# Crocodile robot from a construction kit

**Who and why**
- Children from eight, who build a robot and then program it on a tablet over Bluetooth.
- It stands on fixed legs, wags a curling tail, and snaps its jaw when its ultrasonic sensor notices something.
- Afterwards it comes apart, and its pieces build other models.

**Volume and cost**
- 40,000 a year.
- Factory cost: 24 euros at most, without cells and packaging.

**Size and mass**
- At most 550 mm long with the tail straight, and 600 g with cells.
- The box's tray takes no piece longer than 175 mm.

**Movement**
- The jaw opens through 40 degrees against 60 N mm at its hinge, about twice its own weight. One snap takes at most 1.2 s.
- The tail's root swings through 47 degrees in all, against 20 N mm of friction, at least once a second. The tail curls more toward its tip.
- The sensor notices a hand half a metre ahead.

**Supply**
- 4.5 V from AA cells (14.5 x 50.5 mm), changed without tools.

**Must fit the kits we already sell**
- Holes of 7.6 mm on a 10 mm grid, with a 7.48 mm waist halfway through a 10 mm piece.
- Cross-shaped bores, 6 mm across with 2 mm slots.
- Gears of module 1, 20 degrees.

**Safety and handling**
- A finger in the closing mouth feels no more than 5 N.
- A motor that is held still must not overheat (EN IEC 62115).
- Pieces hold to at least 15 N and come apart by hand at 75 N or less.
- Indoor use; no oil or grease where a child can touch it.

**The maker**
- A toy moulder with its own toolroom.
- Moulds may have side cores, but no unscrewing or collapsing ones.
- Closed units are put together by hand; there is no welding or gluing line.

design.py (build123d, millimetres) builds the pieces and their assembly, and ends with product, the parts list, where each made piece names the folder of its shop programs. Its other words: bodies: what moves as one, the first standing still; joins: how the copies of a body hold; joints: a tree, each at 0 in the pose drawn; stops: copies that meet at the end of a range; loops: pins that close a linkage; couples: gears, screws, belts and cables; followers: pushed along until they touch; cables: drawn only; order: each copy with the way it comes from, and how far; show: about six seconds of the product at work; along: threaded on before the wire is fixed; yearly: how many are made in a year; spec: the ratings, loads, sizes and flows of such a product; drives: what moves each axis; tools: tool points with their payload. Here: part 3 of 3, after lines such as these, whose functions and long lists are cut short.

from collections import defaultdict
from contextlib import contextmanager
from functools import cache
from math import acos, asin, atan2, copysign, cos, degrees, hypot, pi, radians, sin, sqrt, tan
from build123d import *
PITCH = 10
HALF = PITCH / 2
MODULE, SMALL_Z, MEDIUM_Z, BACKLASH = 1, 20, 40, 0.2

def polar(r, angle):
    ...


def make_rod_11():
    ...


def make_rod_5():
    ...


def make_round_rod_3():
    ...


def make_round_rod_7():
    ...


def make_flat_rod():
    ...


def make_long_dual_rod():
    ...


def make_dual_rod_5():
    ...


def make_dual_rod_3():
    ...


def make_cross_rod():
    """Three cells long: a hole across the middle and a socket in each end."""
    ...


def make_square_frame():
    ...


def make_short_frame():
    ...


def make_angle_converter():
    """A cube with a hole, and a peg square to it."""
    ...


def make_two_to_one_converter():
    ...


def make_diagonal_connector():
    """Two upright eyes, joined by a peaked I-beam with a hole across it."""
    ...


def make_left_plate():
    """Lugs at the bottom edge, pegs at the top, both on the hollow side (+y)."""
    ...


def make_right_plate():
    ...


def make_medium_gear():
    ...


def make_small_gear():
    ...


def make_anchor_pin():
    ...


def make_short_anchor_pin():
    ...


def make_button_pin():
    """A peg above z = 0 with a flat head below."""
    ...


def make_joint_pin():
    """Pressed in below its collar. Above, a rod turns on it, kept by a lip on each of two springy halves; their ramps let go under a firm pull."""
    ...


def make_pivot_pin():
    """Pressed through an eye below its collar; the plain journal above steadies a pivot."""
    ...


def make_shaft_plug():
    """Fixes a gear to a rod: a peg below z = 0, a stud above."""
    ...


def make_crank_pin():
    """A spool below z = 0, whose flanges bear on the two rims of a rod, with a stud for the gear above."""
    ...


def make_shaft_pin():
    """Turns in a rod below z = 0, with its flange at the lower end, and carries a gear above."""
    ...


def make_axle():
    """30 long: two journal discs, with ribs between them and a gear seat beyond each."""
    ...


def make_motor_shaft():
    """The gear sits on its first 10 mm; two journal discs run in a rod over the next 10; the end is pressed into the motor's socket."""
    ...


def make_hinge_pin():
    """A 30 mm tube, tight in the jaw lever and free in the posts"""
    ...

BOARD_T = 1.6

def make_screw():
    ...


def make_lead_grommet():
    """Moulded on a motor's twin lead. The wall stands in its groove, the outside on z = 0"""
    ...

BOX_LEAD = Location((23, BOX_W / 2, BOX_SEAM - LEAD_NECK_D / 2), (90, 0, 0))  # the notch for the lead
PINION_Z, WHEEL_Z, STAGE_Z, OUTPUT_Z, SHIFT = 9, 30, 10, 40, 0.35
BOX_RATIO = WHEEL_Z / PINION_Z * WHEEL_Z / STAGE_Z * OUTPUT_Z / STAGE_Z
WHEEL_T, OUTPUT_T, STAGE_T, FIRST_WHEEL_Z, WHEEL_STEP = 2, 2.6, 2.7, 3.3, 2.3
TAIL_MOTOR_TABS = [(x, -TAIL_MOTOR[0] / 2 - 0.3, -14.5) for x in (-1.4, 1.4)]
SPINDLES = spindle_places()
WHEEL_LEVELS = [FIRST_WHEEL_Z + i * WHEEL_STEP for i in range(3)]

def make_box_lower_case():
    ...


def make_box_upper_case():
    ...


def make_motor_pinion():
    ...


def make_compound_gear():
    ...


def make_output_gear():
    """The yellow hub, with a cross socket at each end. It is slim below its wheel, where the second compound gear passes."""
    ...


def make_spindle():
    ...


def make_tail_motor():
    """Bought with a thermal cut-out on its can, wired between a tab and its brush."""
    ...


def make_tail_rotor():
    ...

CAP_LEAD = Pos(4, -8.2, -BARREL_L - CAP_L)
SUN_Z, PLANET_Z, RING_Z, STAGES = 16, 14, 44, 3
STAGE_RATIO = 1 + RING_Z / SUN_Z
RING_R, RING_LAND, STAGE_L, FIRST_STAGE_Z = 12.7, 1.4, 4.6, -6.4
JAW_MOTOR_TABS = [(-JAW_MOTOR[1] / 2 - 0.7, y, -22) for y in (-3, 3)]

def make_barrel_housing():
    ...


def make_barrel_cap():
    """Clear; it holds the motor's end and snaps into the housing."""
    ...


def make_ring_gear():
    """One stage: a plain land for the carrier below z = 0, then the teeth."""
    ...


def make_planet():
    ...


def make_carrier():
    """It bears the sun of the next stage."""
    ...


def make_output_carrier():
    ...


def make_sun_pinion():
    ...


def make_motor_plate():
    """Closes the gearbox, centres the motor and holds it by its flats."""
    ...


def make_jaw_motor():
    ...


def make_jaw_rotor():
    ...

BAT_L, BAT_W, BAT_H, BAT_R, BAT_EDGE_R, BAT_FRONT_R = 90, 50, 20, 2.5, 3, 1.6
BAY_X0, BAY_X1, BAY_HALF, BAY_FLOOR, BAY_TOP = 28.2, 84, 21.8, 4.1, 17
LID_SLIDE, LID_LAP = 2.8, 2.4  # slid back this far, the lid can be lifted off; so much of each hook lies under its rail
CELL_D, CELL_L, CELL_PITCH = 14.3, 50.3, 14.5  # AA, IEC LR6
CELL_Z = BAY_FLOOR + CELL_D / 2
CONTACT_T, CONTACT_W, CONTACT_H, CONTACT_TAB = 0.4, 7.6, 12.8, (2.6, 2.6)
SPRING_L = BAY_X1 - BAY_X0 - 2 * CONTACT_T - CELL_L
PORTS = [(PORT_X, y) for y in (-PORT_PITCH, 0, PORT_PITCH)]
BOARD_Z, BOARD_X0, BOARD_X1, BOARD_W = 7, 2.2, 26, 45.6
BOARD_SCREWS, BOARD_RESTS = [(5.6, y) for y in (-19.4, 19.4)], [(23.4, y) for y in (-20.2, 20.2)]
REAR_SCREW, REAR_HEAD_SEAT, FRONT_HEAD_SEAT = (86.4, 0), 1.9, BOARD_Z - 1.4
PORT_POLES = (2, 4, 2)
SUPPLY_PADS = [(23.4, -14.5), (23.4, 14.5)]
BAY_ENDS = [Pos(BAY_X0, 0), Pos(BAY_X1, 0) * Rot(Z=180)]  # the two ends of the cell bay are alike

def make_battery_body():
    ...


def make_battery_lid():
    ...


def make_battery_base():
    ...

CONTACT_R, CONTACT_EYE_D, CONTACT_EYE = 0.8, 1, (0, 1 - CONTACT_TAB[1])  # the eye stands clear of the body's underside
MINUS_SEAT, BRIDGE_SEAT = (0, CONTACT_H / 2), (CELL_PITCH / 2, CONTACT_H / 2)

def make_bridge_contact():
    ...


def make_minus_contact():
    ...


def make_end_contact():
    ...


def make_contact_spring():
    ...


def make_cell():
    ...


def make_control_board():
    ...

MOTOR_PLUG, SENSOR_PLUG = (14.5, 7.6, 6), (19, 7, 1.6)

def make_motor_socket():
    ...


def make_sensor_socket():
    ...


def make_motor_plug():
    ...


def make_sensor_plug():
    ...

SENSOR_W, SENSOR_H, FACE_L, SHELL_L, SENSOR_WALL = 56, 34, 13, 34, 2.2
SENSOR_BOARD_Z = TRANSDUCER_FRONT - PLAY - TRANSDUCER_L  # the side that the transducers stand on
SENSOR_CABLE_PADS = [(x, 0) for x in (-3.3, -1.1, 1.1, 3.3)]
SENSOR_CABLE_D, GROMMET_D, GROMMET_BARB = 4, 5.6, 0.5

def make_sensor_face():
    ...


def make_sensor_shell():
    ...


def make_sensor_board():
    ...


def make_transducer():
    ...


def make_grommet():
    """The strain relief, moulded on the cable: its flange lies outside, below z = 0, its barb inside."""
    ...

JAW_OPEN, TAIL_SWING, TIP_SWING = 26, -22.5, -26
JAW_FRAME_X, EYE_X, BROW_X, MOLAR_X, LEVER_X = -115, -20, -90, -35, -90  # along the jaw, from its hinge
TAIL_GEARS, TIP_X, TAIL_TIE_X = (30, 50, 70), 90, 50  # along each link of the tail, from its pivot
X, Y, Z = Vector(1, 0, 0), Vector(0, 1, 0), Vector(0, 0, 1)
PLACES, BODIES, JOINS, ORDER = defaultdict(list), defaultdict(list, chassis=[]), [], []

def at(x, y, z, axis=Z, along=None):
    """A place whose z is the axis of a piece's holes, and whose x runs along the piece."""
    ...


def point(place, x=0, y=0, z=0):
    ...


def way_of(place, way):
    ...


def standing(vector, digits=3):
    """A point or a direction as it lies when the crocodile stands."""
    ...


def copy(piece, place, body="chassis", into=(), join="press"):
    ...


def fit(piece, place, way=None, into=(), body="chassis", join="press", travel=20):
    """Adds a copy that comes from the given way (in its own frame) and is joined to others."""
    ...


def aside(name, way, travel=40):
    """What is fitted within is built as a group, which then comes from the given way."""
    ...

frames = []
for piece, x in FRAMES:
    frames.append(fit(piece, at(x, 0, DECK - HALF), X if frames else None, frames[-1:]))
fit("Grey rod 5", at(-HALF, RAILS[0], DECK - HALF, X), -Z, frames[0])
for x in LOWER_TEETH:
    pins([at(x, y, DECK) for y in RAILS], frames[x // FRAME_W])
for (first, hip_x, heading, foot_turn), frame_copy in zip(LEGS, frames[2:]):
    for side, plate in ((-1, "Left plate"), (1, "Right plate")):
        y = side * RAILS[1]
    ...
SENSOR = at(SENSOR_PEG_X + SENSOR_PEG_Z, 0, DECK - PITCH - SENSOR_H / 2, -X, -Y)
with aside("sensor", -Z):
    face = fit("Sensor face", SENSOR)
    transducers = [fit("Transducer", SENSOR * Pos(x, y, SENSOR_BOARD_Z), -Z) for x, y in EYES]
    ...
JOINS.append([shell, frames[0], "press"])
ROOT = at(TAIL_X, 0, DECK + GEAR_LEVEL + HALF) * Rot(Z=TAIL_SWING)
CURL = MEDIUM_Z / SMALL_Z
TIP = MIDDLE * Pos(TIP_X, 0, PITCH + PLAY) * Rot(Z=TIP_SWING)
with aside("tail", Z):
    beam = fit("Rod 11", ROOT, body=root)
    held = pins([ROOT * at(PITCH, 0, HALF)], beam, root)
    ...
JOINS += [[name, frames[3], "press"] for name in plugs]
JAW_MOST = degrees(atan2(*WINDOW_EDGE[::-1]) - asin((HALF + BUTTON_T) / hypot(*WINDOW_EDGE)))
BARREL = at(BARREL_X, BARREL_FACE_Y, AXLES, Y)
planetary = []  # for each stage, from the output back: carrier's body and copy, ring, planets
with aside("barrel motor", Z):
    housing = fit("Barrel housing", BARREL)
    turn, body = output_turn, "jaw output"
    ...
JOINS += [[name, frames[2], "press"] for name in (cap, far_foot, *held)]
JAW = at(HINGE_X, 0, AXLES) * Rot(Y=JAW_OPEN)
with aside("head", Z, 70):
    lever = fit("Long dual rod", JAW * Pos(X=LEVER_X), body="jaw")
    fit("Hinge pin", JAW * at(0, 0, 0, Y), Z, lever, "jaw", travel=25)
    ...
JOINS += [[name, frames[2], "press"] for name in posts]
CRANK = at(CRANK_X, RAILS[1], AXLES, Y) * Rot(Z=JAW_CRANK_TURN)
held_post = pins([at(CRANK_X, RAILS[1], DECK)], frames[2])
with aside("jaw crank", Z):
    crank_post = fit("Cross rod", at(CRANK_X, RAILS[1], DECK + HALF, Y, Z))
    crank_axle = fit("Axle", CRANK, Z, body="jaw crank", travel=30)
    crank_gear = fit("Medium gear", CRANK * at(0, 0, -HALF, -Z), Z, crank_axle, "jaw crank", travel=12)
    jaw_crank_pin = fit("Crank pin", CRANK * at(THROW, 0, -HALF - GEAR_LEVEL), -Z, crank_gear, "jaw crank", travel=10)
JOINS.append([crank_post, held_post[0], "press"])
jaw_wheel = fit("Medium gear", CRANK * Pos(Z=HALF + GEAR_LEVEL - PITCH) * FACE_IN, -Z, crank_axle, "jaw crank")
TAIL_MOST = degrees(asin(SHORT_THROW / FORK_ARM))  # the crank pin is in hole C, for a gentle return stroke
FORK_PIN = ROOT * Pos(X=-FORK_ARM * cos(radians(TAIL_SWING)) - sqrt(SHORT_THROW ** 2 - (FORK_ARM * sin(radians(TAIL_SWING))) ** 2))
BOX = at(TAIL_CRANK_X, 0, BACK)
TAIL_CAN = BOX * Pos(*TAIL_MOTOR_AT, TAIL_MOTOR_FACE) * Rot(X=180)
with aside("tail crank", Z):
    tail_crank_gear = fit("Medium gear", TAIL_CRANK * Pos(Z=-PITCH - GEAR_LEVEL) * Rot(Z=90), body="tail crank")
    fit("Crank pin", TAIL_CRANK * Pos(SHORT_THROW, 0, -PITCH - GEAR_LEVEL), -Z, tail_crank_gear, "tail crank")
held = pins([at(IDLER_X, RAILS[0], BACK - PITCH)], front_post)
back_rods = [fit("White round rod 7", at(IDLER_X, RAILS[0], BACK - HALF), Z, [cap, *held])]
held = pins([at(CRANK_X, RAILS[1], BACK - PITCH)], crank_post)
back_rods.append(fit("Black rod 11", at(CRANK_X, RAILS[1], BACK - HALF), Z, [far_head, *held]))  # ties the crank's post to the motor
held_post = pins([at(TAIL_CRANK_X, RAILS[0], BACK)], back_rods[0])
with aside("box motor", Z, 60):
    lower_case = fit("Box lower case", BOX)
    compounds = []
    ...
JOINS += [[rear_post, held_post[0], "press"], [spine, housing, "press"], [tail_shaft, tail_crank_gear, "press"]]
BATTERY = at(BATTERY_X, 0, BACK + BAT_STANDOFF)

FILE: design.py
with aside("battery box", Z):
    case = fit("Battery body", BATTERY)
    # Springs and wires are soldered to the contacts on the bench; only then do these go into the plastic
    fit("End contact", BATTERY * BAY_ENDS[1] * at(0, -CELL_PITCH, BAY_FLOOR, X), Y, case)
    CELL_PLACES = []
    for k, y, turn, piece, seat in ((0, -CELL_PITCH, 0, "Minus contact", MINUS_SEAT), (1, 0, 180, "Bridge contact", BRIDGE_SEAT), (0, CELL_PITCH, 0, "Bridge contact", BRIDGE_SEAT)):
        spring = BATTERY * BAY_ENDS[k] * at(CONTACT_T, y, BAY_FLOOR + seat[1], X)
        with aside(f"sprung contact {len(CELL_PLACES) + 1}", Z):
            plate = fit(piece, spring * Rot(Z=turn) * Pos(-seat[0], -seat[1], -CONTACT_T))
            fit("Contact spring", spring, Z, plate, join="solder")
        JOINS.append([plate, case, "press"])
        CELL_PLACES.append(BATTERY * BAY_ENDS[k] * at(CONTACT_T + SPRING_L, y, CELL_Z, X))
    CONTROL_BOARD = BATTERY * Pos(Z=BOARD_Z + BOARD_T) * Rot(X=180)
    with aside("control board", -Z):
        board = fit("Control board", CONTROL_BOARD)
        sockets = [fit("Sensor socket" if poles == 4 else "Motor socket", BATTERY * Pos(x, y, BOARD_Z + BOARD_T), Z, board, join="solder")
                   for (x, y), poles in zip(PORTS, PORT_POLES)]
    base = fit("Battery base", BATTERY, -Z)
    for (x, y), z in [(screw, FRONT_HEAD_SEAT) for screw in BOARD_SCREWS] + [(REAR_SCREW, REAR_HEAD_SEAT)]:
        fit("Screw", BATTERY * at(x, y, z, -Z), Z)
JOINS += [[base, name, "press"] for name in back_rods]
for place in CELL_PLACES:
    fit("Cell", place, Y)
ORDER.append({"put": [copy("Battery lid", BATTERY, into=case, join="snap")], "path": [standing(X * LID_SLIDE), standing(Z * 3 * PITCH)]})
for (x, y), poles, name in zip(PORTS, PORT_POLES, sockets):
    fit("Sensor plug" if poles == 4 else "Motor plug", BATTERY * Pos(x, y, BAT_H), Z, name)


# ---------------------------------------------------------------- leads
WIRE_D, CELL_WIRE_D, CORE_WIRE_D, COIL_R = 1.2, 0.9, 0.9, 6.2


def cable(d, finish, points):
    """A lead through the points, heading at each one midway between the directions of the legs before and after it."""
    points = [Vector(p) for p in points]
    legs = [(b - a).normalized() for a, b in zip(points, points[1:])]
    ways = [legs[0], *[(a + b).normalized() for a, b in zip(legs, legs[1:])], legs[-1]]
    return {"d": d, "finish": finish, "through": [["chassis", standing(p, 2), standing(w)] for p, w in zip(points, ways)]}


def coil(start, end, turns, first_angle, hand):
    """Points of a coiled length, six to the turn."""
    start, end = Vector(start), Vector(end)
    plane, count = Plane(start, x_dir=Y.cross(end - start), z_dir=end - start), round(6 * turns)
    return [plane.from_local_coords((*polar(COIL_R, first_angle + hand * 60 * k), (end - start).length * k / count)) for k in range(count + 1)]


def twin_lead(points, ends):
    """Red and grey core side by side, each to its own tab of the motor."""
    apart = Vector(0.3, -0.3, -0.45)
    return [cable(WIRE_D, finish, [Vector(p) + apart * way for p in points] + end) for finish, way, end in zip(("#e0485a plastic", "#a9a59f plastic"), (1, -1), ends)]


def from_plug(k, sizes):
    top = BAT_H + sizes[0] + sizes[2]
    return [point(BATTERY, *PORTS[k], top), point(BATTERY, *PORTS[k], top + 1.5)]


jaw_lead = [*from_plug(0, MOTOR_PLUG), (139, -18, 139), (149, -22, 141.5), (172, -30, 132.5), (190, -40, 119), (201, -47, 106),
            *coil((198, -43, 103), (199, -45, 84), 7, 180, 1), (192, -44, 80), (190, -40, 76.5)]
# In the barrel each core makes a loop along the motor's flat, long enough to solder it with the cap off
JAW_LOOPS = [[(6.6, -8.8, -42), (7, -8.6, -31), (5, -8.9, -26), (0, -9.3, -25.4), (-4.4, -9, -30), (-3, -8.6, -40)],
             [(5, -9.8, -42), (5.4, -9.6, -34), (4, -9.8, -29), (0, -10.2, -27.6), (-2.4, -10.2, -32), (0, -9.6, -38)]]
jaw_ends = [[point(BARREL * CAP_LEAD, dx, 0, z) for z in (-2, 2)] + [point(BARREL, *p) for p in loop] + [point(JAW_CAN, *tab)]
            for dx, loop, tab in zip((0.65, -0.65), JAW_LOOPS, JAW_MOTOR_TABS[::-1])]
tail_lead = [*from_plug(2, MOTOR_PLUG), (137, 16, 145), (144, 16, 153.5), (150, 17, 146), (155, 18, 138),
             *coil((164, 22, 136), (171, 22, 152), 6.5, 60, 1), (182, 22, 141), (202, 22, 132.5), (237, 26, 120), (247, 28, 110), (248, 23, 102)]
tail_ends = [[point(BOX * BOX_LEAD, dx, 0, z) for z in (-2, 3)] + [point(BOX * BOX_LEAD, 1 + dx, 6.2, 5.4), point(TAIL_CAN, *tab)]
             for dx, tab in zip((-0.65, 0.65), TAIL_MOTOR_TABS)]
sensor_lead = [*from_plug(1, SENSOR_PLUG), (136, -4, 145), (139, -17, 149), (141, -31, 140), (145, -42, 119), (147, -48, 88), (149, -48, 57),
               (146, -44, 33), (139, -34, 17), (130, -22, 9), (104, -11, 7), (71, -7, 17), (50, -1, 24),
               point(SENSOR, z=-SHELL_L - 8), point(SENSOR, z=-SHELL_L), point(SENSOR, z=SENSOR_WALL + 2 - SHELL_L)]
# In the sensor the four cores loop out to the sides, long enough to solder them with the shell off
CORE_LOOP = [(4, -26), (12, -25.5), (20, -22), (20, -15), (12, -11.5)]
sensor_cores = [[sensor_lead[-1], *[point(SENSOR, copysign(out, x), abs(x) - 2.2, z) for out, z in CORE_LOOP],
                 *[point(SENSOR, x, y, SENSOR_BOARD_Z - BOARD_T - back) for back in (2.5, 0)]] for x, y in SENSOR_CABLE_PADS]
TAB_Z = BAY_FLOOR + CONTACT_EYE[1]
minus_lead = [point(BATTERY, BAY_X0, -CELL_PITCH, TAB_Z - 0.2), point(BATTERY, BAY_X0 - 1.6, -CELL_PITCH, TAB_Z - 0.2), point(BATTERY, *SUPPLY_PADS[0], BOARD_Z)]
plus_lead = [point(BATTERY, x, CELL_PITCH, TAB_Z - 0.2) for x in (BAY_X1 - CONTACT_T, BAY_X1 - PITCH, BAY_X0 + 2, BAY_X0 - 1.6)] + [point(BATTERY, *SUPPLY_PADS[1], BOARD_Z)]


if __name__ == "__main__":
    assembly = Compound(children=[
        *[place * make_square_frame() for place in PLACES["Square frame"]],  # Square frame
        *[place * make_short_frame() for place in PLACES["Short frame"]],  # Short frame
        *[place * make_rod_11() for place in PLACES["Rod 11"]],  # Rod 11
        *[place * make_rod_11() for place in PLACES["Black rod 11"]],  # Black rod 11
        *[place * make_rod_5() for place in PLACES["Grey rod 5"]],  # Grey rod 5
        *[place * make_rod_5() for place in PLACES["Black rod 5"]],  # Black rod 5
        *[place * make_round_rod_3() for place in PLACES["Grey round rod 3"]],  # Grey round rod 3
        *[place * make_round_rod_3() for place in PLACES["White round rod 3"]],  # White round rod 3
        *[place * make_round_rod_7() for place in PLACES["Grey round rod 7"]],  # Grey round rod 7
        *[place * make_round_rod_7() for place in PLACES["White round rod 7"]],  # White round rod 7
        *[place * make_flat_rod() for place in PLACES["Flat rod"]],  # Flat rod
        *[place * make_long_dual_rod() for place in PLACES["Long dual rod"]],  # Long dual rod
        *[place * make_dual_rod_5() for place in PLACES["Grey dual rod 5"]],  # Grey dual rod 5
        *[place * make_dual_rod_5() for place in PLACES["White dual rod 5"]],  # White dual rod 5
        *[place * make_dual_rod_3() for place in PLACES["Dual rod 3"]],  # Dual rod 3
        *[place * make_cross_rod() for place in PLACES["Cross rod"]],  # Cross rod
        *[place * make_angle_converter() for place in PLACES["Angle converter"]],  # Angle converter
        *[place * make_two_to_one_converter() for place in PLACES["Two to one converter"]],  # Two to one converter
        *[place * make_diagonal_connector() for place in PLACES["Diagonal connector"]],  # Diagonal connector
        *[place * make_left_plate() for place in PLACES["Left plate"]],  # Left plate
        *[place * make_right_plate() for place in PLACES["Right plate"]],  # Right plate
        *[place * make_medium_gear() for place in PLACES["Medium gear"]],  # Medium gear
        *[place * make_small_gear() for place in PLACES["Small gear"]],  # Small gear
        *[place * make_anchor_pin() for place in PLACES["Anchor pin"]],  # Anchor pin

        *[place * make_short_anchor_pin() for place in PLACES["Short anchor pin"]],  # Short anchor pin
        *[place * make_button_pin() for place in PLACES["Button pin"]],  # Button pin
        *[place * make_joint_pin() for place in PLACES["Joint pin"]],  # Joint pin
        *[place * make_pivot_pin() for place in PLACES["Pivot pin"]],  # Pivot pin
        *[place * make_shaft_plug() for place in PLACES["Shaft plug"]],  # Shaft plug
        *[place * make_shaft_pin() for place in PLACES["Shaft pin"]],  # Shaft pin
        *[place * make_shaft_pin() for place in PLACES["Black shaft pin"]],  # Black shaft pin
        *[place * make_crank_pin() for place in PLACES["Crank pin"]],  # Crank pin
        *[place * make_axle() for place in PLACES["Axle"]],  # Axle
        *[place * make_motor_shaft() for place in PLACES["Motor shaft"]],  # Motor shaft
        *[place * make_hinge_pin() for place in PLACES["Hinge pin"]],  # Hinge pin
        *[place * make_box_lower_case() for place in PLACES["Box lower case"]],  # Box lower case
        *[place * make_box_upper_case() for place in PLACES["Box upper case"]],  # Box upper case
        *[place * make_motor_pinion() for place in PLACES["Motor pinion"]],  # Motor pinion
        *[place * make_compound_gear() for place in PLACES["Compound gear"]],  # Compound gear
        *[place * make_output_gear() for place in PLACES["Output gear"]],  # Output gear
        *[place * make_barrel_housing() for place in PLACES["Barrel housing"]],  # Barrel housing
        *[place * make_barrel_cap() for place in PLACES["Barrel cap"]],  # Barrel cap
        *[place * make_ring_gear() for place in PLACES["Ring gear"]],  # Ring gear
        *[place * make_planet() for place in PLACES["Planet"]],  # Planet
        *[place * make_carrier() for place in PLACES["Carrier"]],  # Carrier
        *[place * make_output_carrier() for place in PLACES["Output carrier"]],  # Output carrier
        *[place * make_sun_pinion() for place in PLACES["Sun pinion"]],  # Sun pinion
        *[place * make_motor_plate() for place in PLACES["Motor plate"]],  # Motor plate
        *[place * make_battery_body() for place in PLACES["Battery body"]],  # Battery body
        *[place * make_battery_lid() for place in PLACES["Battery lid"]],  # Battery lid
        *[place * make_battery_base() for place in PLACES["Battery base"]],  # Battery base
        *[place * make_bridge_contact() for place in PLACES["Bridge contact"]],  # Bridge contact
        *[place * make_end_contact() for place in PLACES["End contact"]],  # End contact
        *[place * make_minus_contact() for place in PLACES["Minus contact"]],  # Minus contact
        *[place * make_contact_spring() for place in PLACES["Contact spring"]],  # Contact spring
        *[place * make_control_board() for place in PLACES["Control board"]],  # Control board
        *[place * make_sensor_face() for place in PLACES["Sensor face"]],  # Sensor face
        *[place * make_sensor_shell() for place in PLACES["Sensor shell"]],  # Sensor shell
        *[place * make_sensor_board() for place in PLACES["Sensor board"]],  # Sensor board
        *[place * make_screw() for place in PLACES["Screw"]],  # Screw
        *[place * make_cell() for place in PLACES["Cell"]],  # Cell
        *[place * make_spindle() for place in PLACES["Spindle"]],  # Spindle
        *[place * make_jaw_motor() for place in PLACES["Jaw motor"]],  # Jaw motor
        *[place * make_jaw_rotor() for place in PLACES["Jaw rotor"]],  # Jaw rotor
        *[place * make_tail_motor() for place in PLACES["Tail motor"]],  # Tail motor
        *[place * make_tail_rotor() for place in PLACES["Tail rotor"]],  # Tail rotor
        *[place * make_transducer() for place in PLACES["Transducer"]],  # Transducer
        *[place * make_motor_socket() for place in PLACES["Motor socket"]],  # Motor socket
        *[place * make_sensor_socket() for place in PLACES["Sensor socket"]],  # Sensor socket
        *[place * make_motor_plug() for place in PLACES["Motor plug"]],  # Motor plug
        *[place * make_sensor_plug() for place in PLACES["Sensor plug"]],  # Sensor plug
        *[place * make_grommet() for place in PLACES["Grommet"]],  # Grommet
        *[place * make_lead_grommet() for place in PLACES["Lead grommet"]],  # Lead grommet
    ])

WHITE, IVORY, PALE, GREY, DARK, BLACK = "#f4f1ec plastic", "#e9e5d8 plastic", "#c9c6c0 plastic", "#7f8385 plastic", "#55524f plastic", "#1d1d1d plastic"
RED, BLUE, YELLOW = "#de2027 plastic", "#2f6fb5 plastic", "#e8a80c plastic"
TINTED, SMOKED = "#8e8e98 clear plastic", "#2e2b31 clear plastic"
ACETAL = "acetal (POM)"
JAW_MOTOR_NAME = "brushed DC motor FA-130, 4.5 V, 8000 rpm, stall 4.5 mNm at 1.2 A, flat on the shaft, with suppressor"
TAIL_MOTOR_NAME = "brushed DC motor FF-030, slow winding, 4.5 V, 4000 rpm, stall 1.75 mNm at 0.23 A, flat on the shaft, with suppressor and a resettable 70 C thermal cut-out on the can"
# Free speed in rpm, stall torque in N m, and the share of it that the winding bears for good (0.34 W and 0.25 W of heat)
JAW_WINDING, TAIL_WINDING = (8000, 0.0045, 0.25), (4000, 0.00175, 0.5)
JAW_RATIO, JAW_EFFICIENCY, TAIL_EFFICIENCY = STAGE_RATIO ** STAGES * MEDIUM_Z / SMALL_Z, 0.6, 0.73


def hinge(name, on, where, axis, **more):
    return {"name": name, "type": "hinge", "on": on, "moves": name, "at": standing(where), "axis": standing(axis), **more}


def geared(follows, drive, ratio, *between, **more):
    return {"follows": follows, "drive": drive, "ratio": ratio, "between": list(between), **more}


def drive(joint, by, winding, ratio, efficiency):
    rpm, stall, share = winding
    peak = stall * ratio * efficiency
    return {"joint": joint, "by": by, "rated": round(peak * share, 3), "peak": round(peak, 3), "speed": round(6 * rpm / ratio), "brake": False}


jaw_drive = drive("jaw crank", [jaw_motor, jaw_rotor], JAW_WINDING, JAW_RATIO, JAW_EFFICIENCY)
# On full voltage the tail wags about 1.4 times a second; its inertia (0.0015 kg m2 at the root) and friction take up to 0.016 N m rms, 0.036 at most
tail_drive = drive("tail crank", [tail_motor, tail_rotor], TAIL_WINDING, BOX_RATIO, TAIL_EFFICIENCY)
joints = [
    hinge("jaw crank", "chassis", point(CRANK), Y),
    hinge("jaw", "chassis", point(JAW), Y, range=[-JAW_OPEN, round(JAW_MOST - JAW_OPEN, 1)]),
    hinge("jaw idler", "chassis", point(IDLER, z=-HALF), Y),
    hinge("jaw rotor", "chassis", point(JAW_CAN), Y),
    hinge("tail crank", "chassis", point(BOX), Z),
    hinge("tail root", "chassis", point(ROOT), Z, range=[round(-TAIL_MOST - TAIL_SWING, 1), round(TAIL_MOST - TAIL_SWING, 1)]),
    hinge("tail idler 1", "tail root", point(ROOT, TAIL_GEARS[0]), Z),
    hinge("tail idler 2", "tail root", point(ROOT, TAIL_GEARS[1]), Z),
    hinge("tail middle", "tail root", point(ROOT, TAIL_GEARS[2]), Z, range=[round(CURL * (way * TAIL_MOST - TAIL_SWING), 1) for way in (-1, 1)]),
    hinge("tail tip", "tail middle", point(TIP), Z, range=[0, -2 * TIP_SWING]),
    hinge("tail stage 1", "chassis", point(BOX, *SPINDLES[0], WHEEL_LEVELS[0] + WHEEL_T), Z),
    hinge("tail stage 2", "chassis", point(BOX, *SPINDLES[1], WHEEL_LEVELS[1] + WHEEL_T), Z),
    hinge("tail rotor", "chassis", point(TAIL_CAN), Z),
]
couples = [
    geared("jaw idler", "jaw crank", -MEDIUM_Z / SMALL_Z, jaw_idler, jaw_wheel),
    geared("jaw output", "jaw idler", -1, jaw_pinion, jaw_idler),
    geared("tail idler 1", "tail root", CURL, idlers[0], sun_gear, planet=True),
    geared("tail idler 2", "tail idler 1", -1, idlers[1], idlers[0]),
    geared("tail middle", "tail idler 2", -1, idlers[2], idlers[1]),
    geared("tail stage 2", "tail crank", -OUTPUT_Z / STAGE_Z, compounds[1], output_gear),
    geared("tail stage 1", "tail stage 2", -WHEEL_Z / STAGE_Z, compounds[0], compounds[1]),
    geared("tail rotor", "tail stage 1", -WHEEL_Z / PINION_Z, motor_pinion, compounds[0]),
]
suns = [(body, carrier) for body, carrier, ring, planets in planetary[1:]] + [("jaw rotor", sun_pinion)]
for stage, ((body, carrier, ring, planets), (sun_body, sun)) in enumerate(zip(planetary, suns)):
    joints.append(hinge(body, "chassis", point(BARREL, z=FIRST_STAGE_Z - stage * STAGE_L - RING_LAND / 2), Y))
    joints += [hinge(name, body, centre, Y) for name, planet, centre in planets]
    couples += [geared(name, body, -RING_Z / PLANET_Z, planet, ring, planet=True) for name, planet, centre in planets]
    couples.append(geared(sun_body, body, STAGE_RATIO, sun, planets[0][1], planet=True))

product = {
    "name": "Construction kit crocodile robot",
    "yearly": 40000,
    "pieces": {
        "Square frame": {"folder": "square_frame", "material": "ABS", "finish": WHITE},
        "Short frame": {"folder": "short_frame", "material": "ABS", "finish": WHITE},
        "Rod 11": {"folder": "rod_11", "material": "ABS", "finish": WHITE},
        "Black rod 11": {"folder": "rod_11", "material": "ABS", "finish": BLACK},
        "Grey rod 5": {"folder": "rod_5", "material": "ABS", "finish": GREY},
        "Black rod 5": {"folder": "rod_5", "material": "ABS", "finish": BLACK},
        "Grey round rod 3": {"folder": "round_rod_3", "material": "ABS", "finish": GREY},
        "White round rod 3": {"folder": "round_rod_3", "material": "ABS", "finish": WHITE},
        "Grey round rod 7": {"folder": "round_rod_7", "material": "ABS", "finish": GREY},
        "White round rod 7": {"folder": "round_rod_7", "material": "ABS", "finish": WHITE},
        "Flat rod": {"folder": "flat_rod", "material": "ABS", "finish": GREY},
        "Long dual rod": {"folder": "long_dual_rod", "material": "ABS", "finish": GREY},
        "Grey dual rod 5": {"folder": "dual_rod_5", "material": "ABS", "finish": GREY},
        "White dual rod 5": {"folder": "dual_rod_5", "material": "ABS", "finish": WHITE},
        "Dual rod 3": {"folder": "dual_rod_3", "material": "ABS", "finish": WHITE},
        "Cross rod": {"folder": "cross_rod", "material": "ABS", "finish": WHITE},
        "Angle converter": {"folder": "angle_converter", "material": "ABS", "finish": WHITE},
        "Two to one converter": {"folder": "two_to_one_converter", "material": "ABS", "finish": WHITE},
        "Diagonal connector": {"folder": "diagonal_connector", "material": "ABS", "finish": GREY},
        "Left plate": {"folder": "left_plate", "material": "PC", "finish": TINTED},
        "Right plate": {"folder": "right_plate", "material": "PC", "finish": TINTED},
        "Medium gear": {"folder": "medium_gear", "material": ACETAL, "finish": GREY},
        "Small gear": {"folder": "small_gear", "material": ACETAL, "finish": PALE},
        "Anchor pin": {"folder": "anchor_pin", "material": ACETAL, "finish": RED},
        "Short anchor pin": {"folder": "short_anchor_pin", "material": ACETAL, "finish": BLUE},
        "Button pin": {"folder": "button_pin", "material": ACETAL, "finish": BLACK},
        "Joint pin": {"folder": "joint_pin", "material": ACETAL, "finish": RED},
        "Pivot pin": {"folder": "pivot_pin", "material": ACETAL, "finish": RED},
        "Shaft plug": {"folder": "shaft_plug", "material": ACETAL, "finish": RED},
        "Shaft pin": {"folder": "shaft_pin", "material": ACETAL, "finish": RED},
        "Black shaft pin": {"folder": "shaft_pin", "material": ACETAL, "finish": BLACK},
        "Crank pin": {"folder": "crank_pin", "material": ACETAL, "finish": RED},
        "Axle": {"folder": "axle", "material": ACETAL, "finish": BLACK},
        "Motor shaft": {"folder": "motor_shaft", "material": ACETAL, "finish": WHITE},
        "Hinge pin": {"folder": "hinge_pin", "material": ACETAL, "finish": BLACK},
        "Box lower case": {"folder": "box_lower_case", "material": "PC", "finish": SMOKED},
        "Box upper case": {"folder": "box_upper_case", "material": "PC", "finish": SMOKED},
        "Motor pinion": {"folder": "motor_pinion", "material": ACETAL, "finish": WHITE},
        "Compound gear": {"folder": "compound_gear", "material": "PA6", "finish": WHITE},
        "Output gear": {"folder": "output_gear", "material": ACETAL, "finish": YELLOW},
        "Barrel housing": {"folder": "barrel_housing", "material": "PC", "finish": DARK},
        "Barrel cap": {"folder": "barrel_cap", "material": "PC", "finish": "clear"},
        "Ring gear": {"folder": "ring_gear", "material": ACETAL, "finish": WHITE},
        "Planet": {"folder": "planet", "material": "PA6", "finish": WHITE},
        "Carrier": {"folder": "carrier", "material": ACETAL, "finish": WHITE},
        "Output carrier": {"folder": "output_carrier", "material": ACETAL, "finish": WHITE},
        "Sun pinion": {"folder": "sun_pinion", "material": ACETAL, "finish": WHITE},
        "Motor plate": {"folder": "motor_plate", "material": ACETAL, "finish": WHITE},
        "Battery body": {"folder": "battery_body", "material": "ABS", "finish": WHITE},
        "Battery lid": {"folder": "battery_lid", "material": "PC", "finish": SMOKED},
        "Battery base": {"folder": "battery_base", "material": "ABS", "finish": DARK},
        "Bridge contact": {"folder": "bridge_contact", "material": "steel DC01", "finish": "nickel"},
        "End contact": {"folder": "end_contact", "material": "steel DC01", "finish": "nickel"},
        "Minus contact": {"folder": "minus_contact", "material": "steel DC01", "finish": "nickel"},
        "Contact spring": {"folder": "contact_spring", "material": "spring steel", "finish": "nickel"},
        "Control board": {"folder": "control_board", "material": "FR4", "finish": "green"},
        "Sensor face": {"folder": "sensor_face", "material": "ABS", "finish": WHITE},
        "Sensor shell": {"folder": "sensor_shell", "material": "ABS", "finish": WHITE},
        "Sensor board": {"folder": "sensor_board", "material": "FR4", "finish": "green"},
        "Screw": {"bought": "TAPPING 2.2x9.5"},
        "Cell": {"bought": "CELL AA", "finish": "#a3a19c plastic", "grams": 23},
        "Spindle": {"bought": "ISO2338 1.5x14"},
        "Jaw motor": {"bought": JAW_MOTOR_NAME, "material": "steel", "finish": "zinc steel", "grams": 12},
        "Jaw rotor": {"bought": JAW_MOTOR_NAME, "material": "steel", "finish": "steel", "grams": 5},
        "Tail motor": {"bought": TAIL_MOTOR_NAME, "material": "steel", "finish": "zinc steel", "grams": 8.2},
        "Tail rotor": {"bought": TAIL_MOTOR_NAME, "material": "steel", "finish": "steel", "grams": 3},
        "Transducer": {"bought": "ultrasonic transducer 40 kHz, 12.6 x 9.5", "material": "ABS", "finish": BLACK, "grams": 1.2},
        "Motor socket": {"bought": "keyed round board socket, 2 poles, 2 A", "material": "PA6", "finish": WHITE, "grams": 0.9},
        "Sensor socket": {"bought": "keyed round board socket, 4 poles, 1 A", "material": "PA6", "finish": WHITE, "grams": 1},
        "Motor plug": {"bought": "keyed round plug, 2 poles, 2 A, moulded on a coiled twin lead", "material": "PVC", "finish": IVORY, "grams": 5},
        "Sensor plug": {"bought": "keyed round plug, 4 poles, 1 A, moulded on a round cable", "material": "PVC", "finish": IVORY, "grams": 10},
        "Grommet": {"bought": "snap-in strain relief, moulded on a 4 mm cable", "material": "TPE", "finish": WHITE, "grams": 0.2},
        "Lead grommet": {"bought": "strain relief grommet, moulded on a twin lead", "material": "TPE", "finish": PALE, "grams": 0.1},
    },
    "bodies": dict(BODIES),
    # Besides the press that is listed, long pins snap on the waists of through holes, axles and studs snap into gears by a bead,
    #   and the sockets grip the plugs by spring contacts
    "joins": JOINS,
    "joints": joints,
    "couples": couples,
    "loops": [{"between": ["tail root", "tail crank"], "type": "slot", "at": standing(point(FORK_PIN)), "axis": list(Z), "along": standing(way_of(ROOT, X), 5)}],
    "followers": [{"joint": "jaw", "between": [lever, jaw_crank_pin], "toward": -1}],
    "stops": [{"joint": "jaw", "at": -JAW_OPEN, "between": [lever, jaw_rest]},
              {"joint": "jaw", "at": round(JAW_MOST - JAW_OPEN, 1), "between": [jaw_stop, frames[2]]},
              *[{"joint": "tail tip", "at": end, "between": [tip_stop, link]} for end in (0, -2 * TIP_SWING)]],
    "drives": [jaw_drive, tail_drive],
    "tools": [{"on": snout, "at": standing(point(JAW, JAW_FRAME_X - PITCH, 0, PITCH)), "payload_kg": 0}],
    # Supply: three AA cells in series, 4.5 V, by the red and black wires to the control board, its polarity guard and a 1.5 A resettable fuse against shorts.
    # 4.5 V rail, 1.5 A with both motors stalled: two DRV8837 bridges of 1.8 A. U3 feeds the jaw motor (1.2 A) by the near socket
    #   and twin lead, U4 the tail motor (0.23 A) by the far ones. Plugs, sockets and leads bear 2 A.
    #   Each socket has a resettable fuse that holds 0.35 A and trips at 0.7 A: it cuts off a stalled jaw motor within seconds.
    #   The tail motor takes only 1 W when stalled, until the cut-out on its can opens at 70 C.
    # 3.3 V standby rail, 10 mA from U5: controller, bridges' logic, blue lamp and wake switch; under 10 uA when asleep.
    # 3.3 V switched rail, 30 mA from U6: Bluetooth module, and the sensor by the middle socket and the four-core cable
    #   (3.3 V, ground, trigger, echo). After an idle minute the controller switches U6 and the bridges off; a shake wakes it.
    # There are no brakes, encoders or stop button: the app's stop, a lost link or the controller's watchdog turns the bridges off.
    "cables": [*twin_lead(jaw_lead, jaw_ends), *twin_lead(tail_lead, tail_ends), cable(SENSOR_CABLE_D, "white plastic", sensor_lead),
               *[cable(CORE_WIRE_D, f"{colour} plastic", core) for colour, core in zip(("yellow", "green", "red", "black"), sensor_cores)],
               cable(CELL_WIRE_D, "red plastic", plus_lead), cable(CELL_WIRE_D, "black plastic", minus_lead)],
    "order": ORDER,
    "show": [{"move": {"tail crank": 360, "tail tip": -2 * TIP_SWING}, "seconds": 1.5, "steady": True},
             {"move": {"tail crank": 720, "tail tip": 0}, "seconds": 1.5, "steady": True},
             {"move": {"jaw crank": 720}, "seconds": 3, "steady": True}],
    "spec": {"grams": 540, "volts": 4.5,
             # N mm: twice the jaw's weight about its hinge, and the tail's friction; the tail's inertia is summed at its drive
             "work": [{"drive": "jaw crank", "by": "motor", "out": "jaw", "travel": 40, "newtons": 60, "rated": 1000 * jaw_drive["rated"]},
                      {"drive": "tail crank", "by": "motor", "out": "tail root", "travel": 47, "newtons": 20, "rated": 1000 * tail_drive["rated"]}],
             "loads": [{"joint": stalled["joint"], "newton_metres": stalled["peak"]} for stalled in (jaw_drive, tail_drive)]},
}
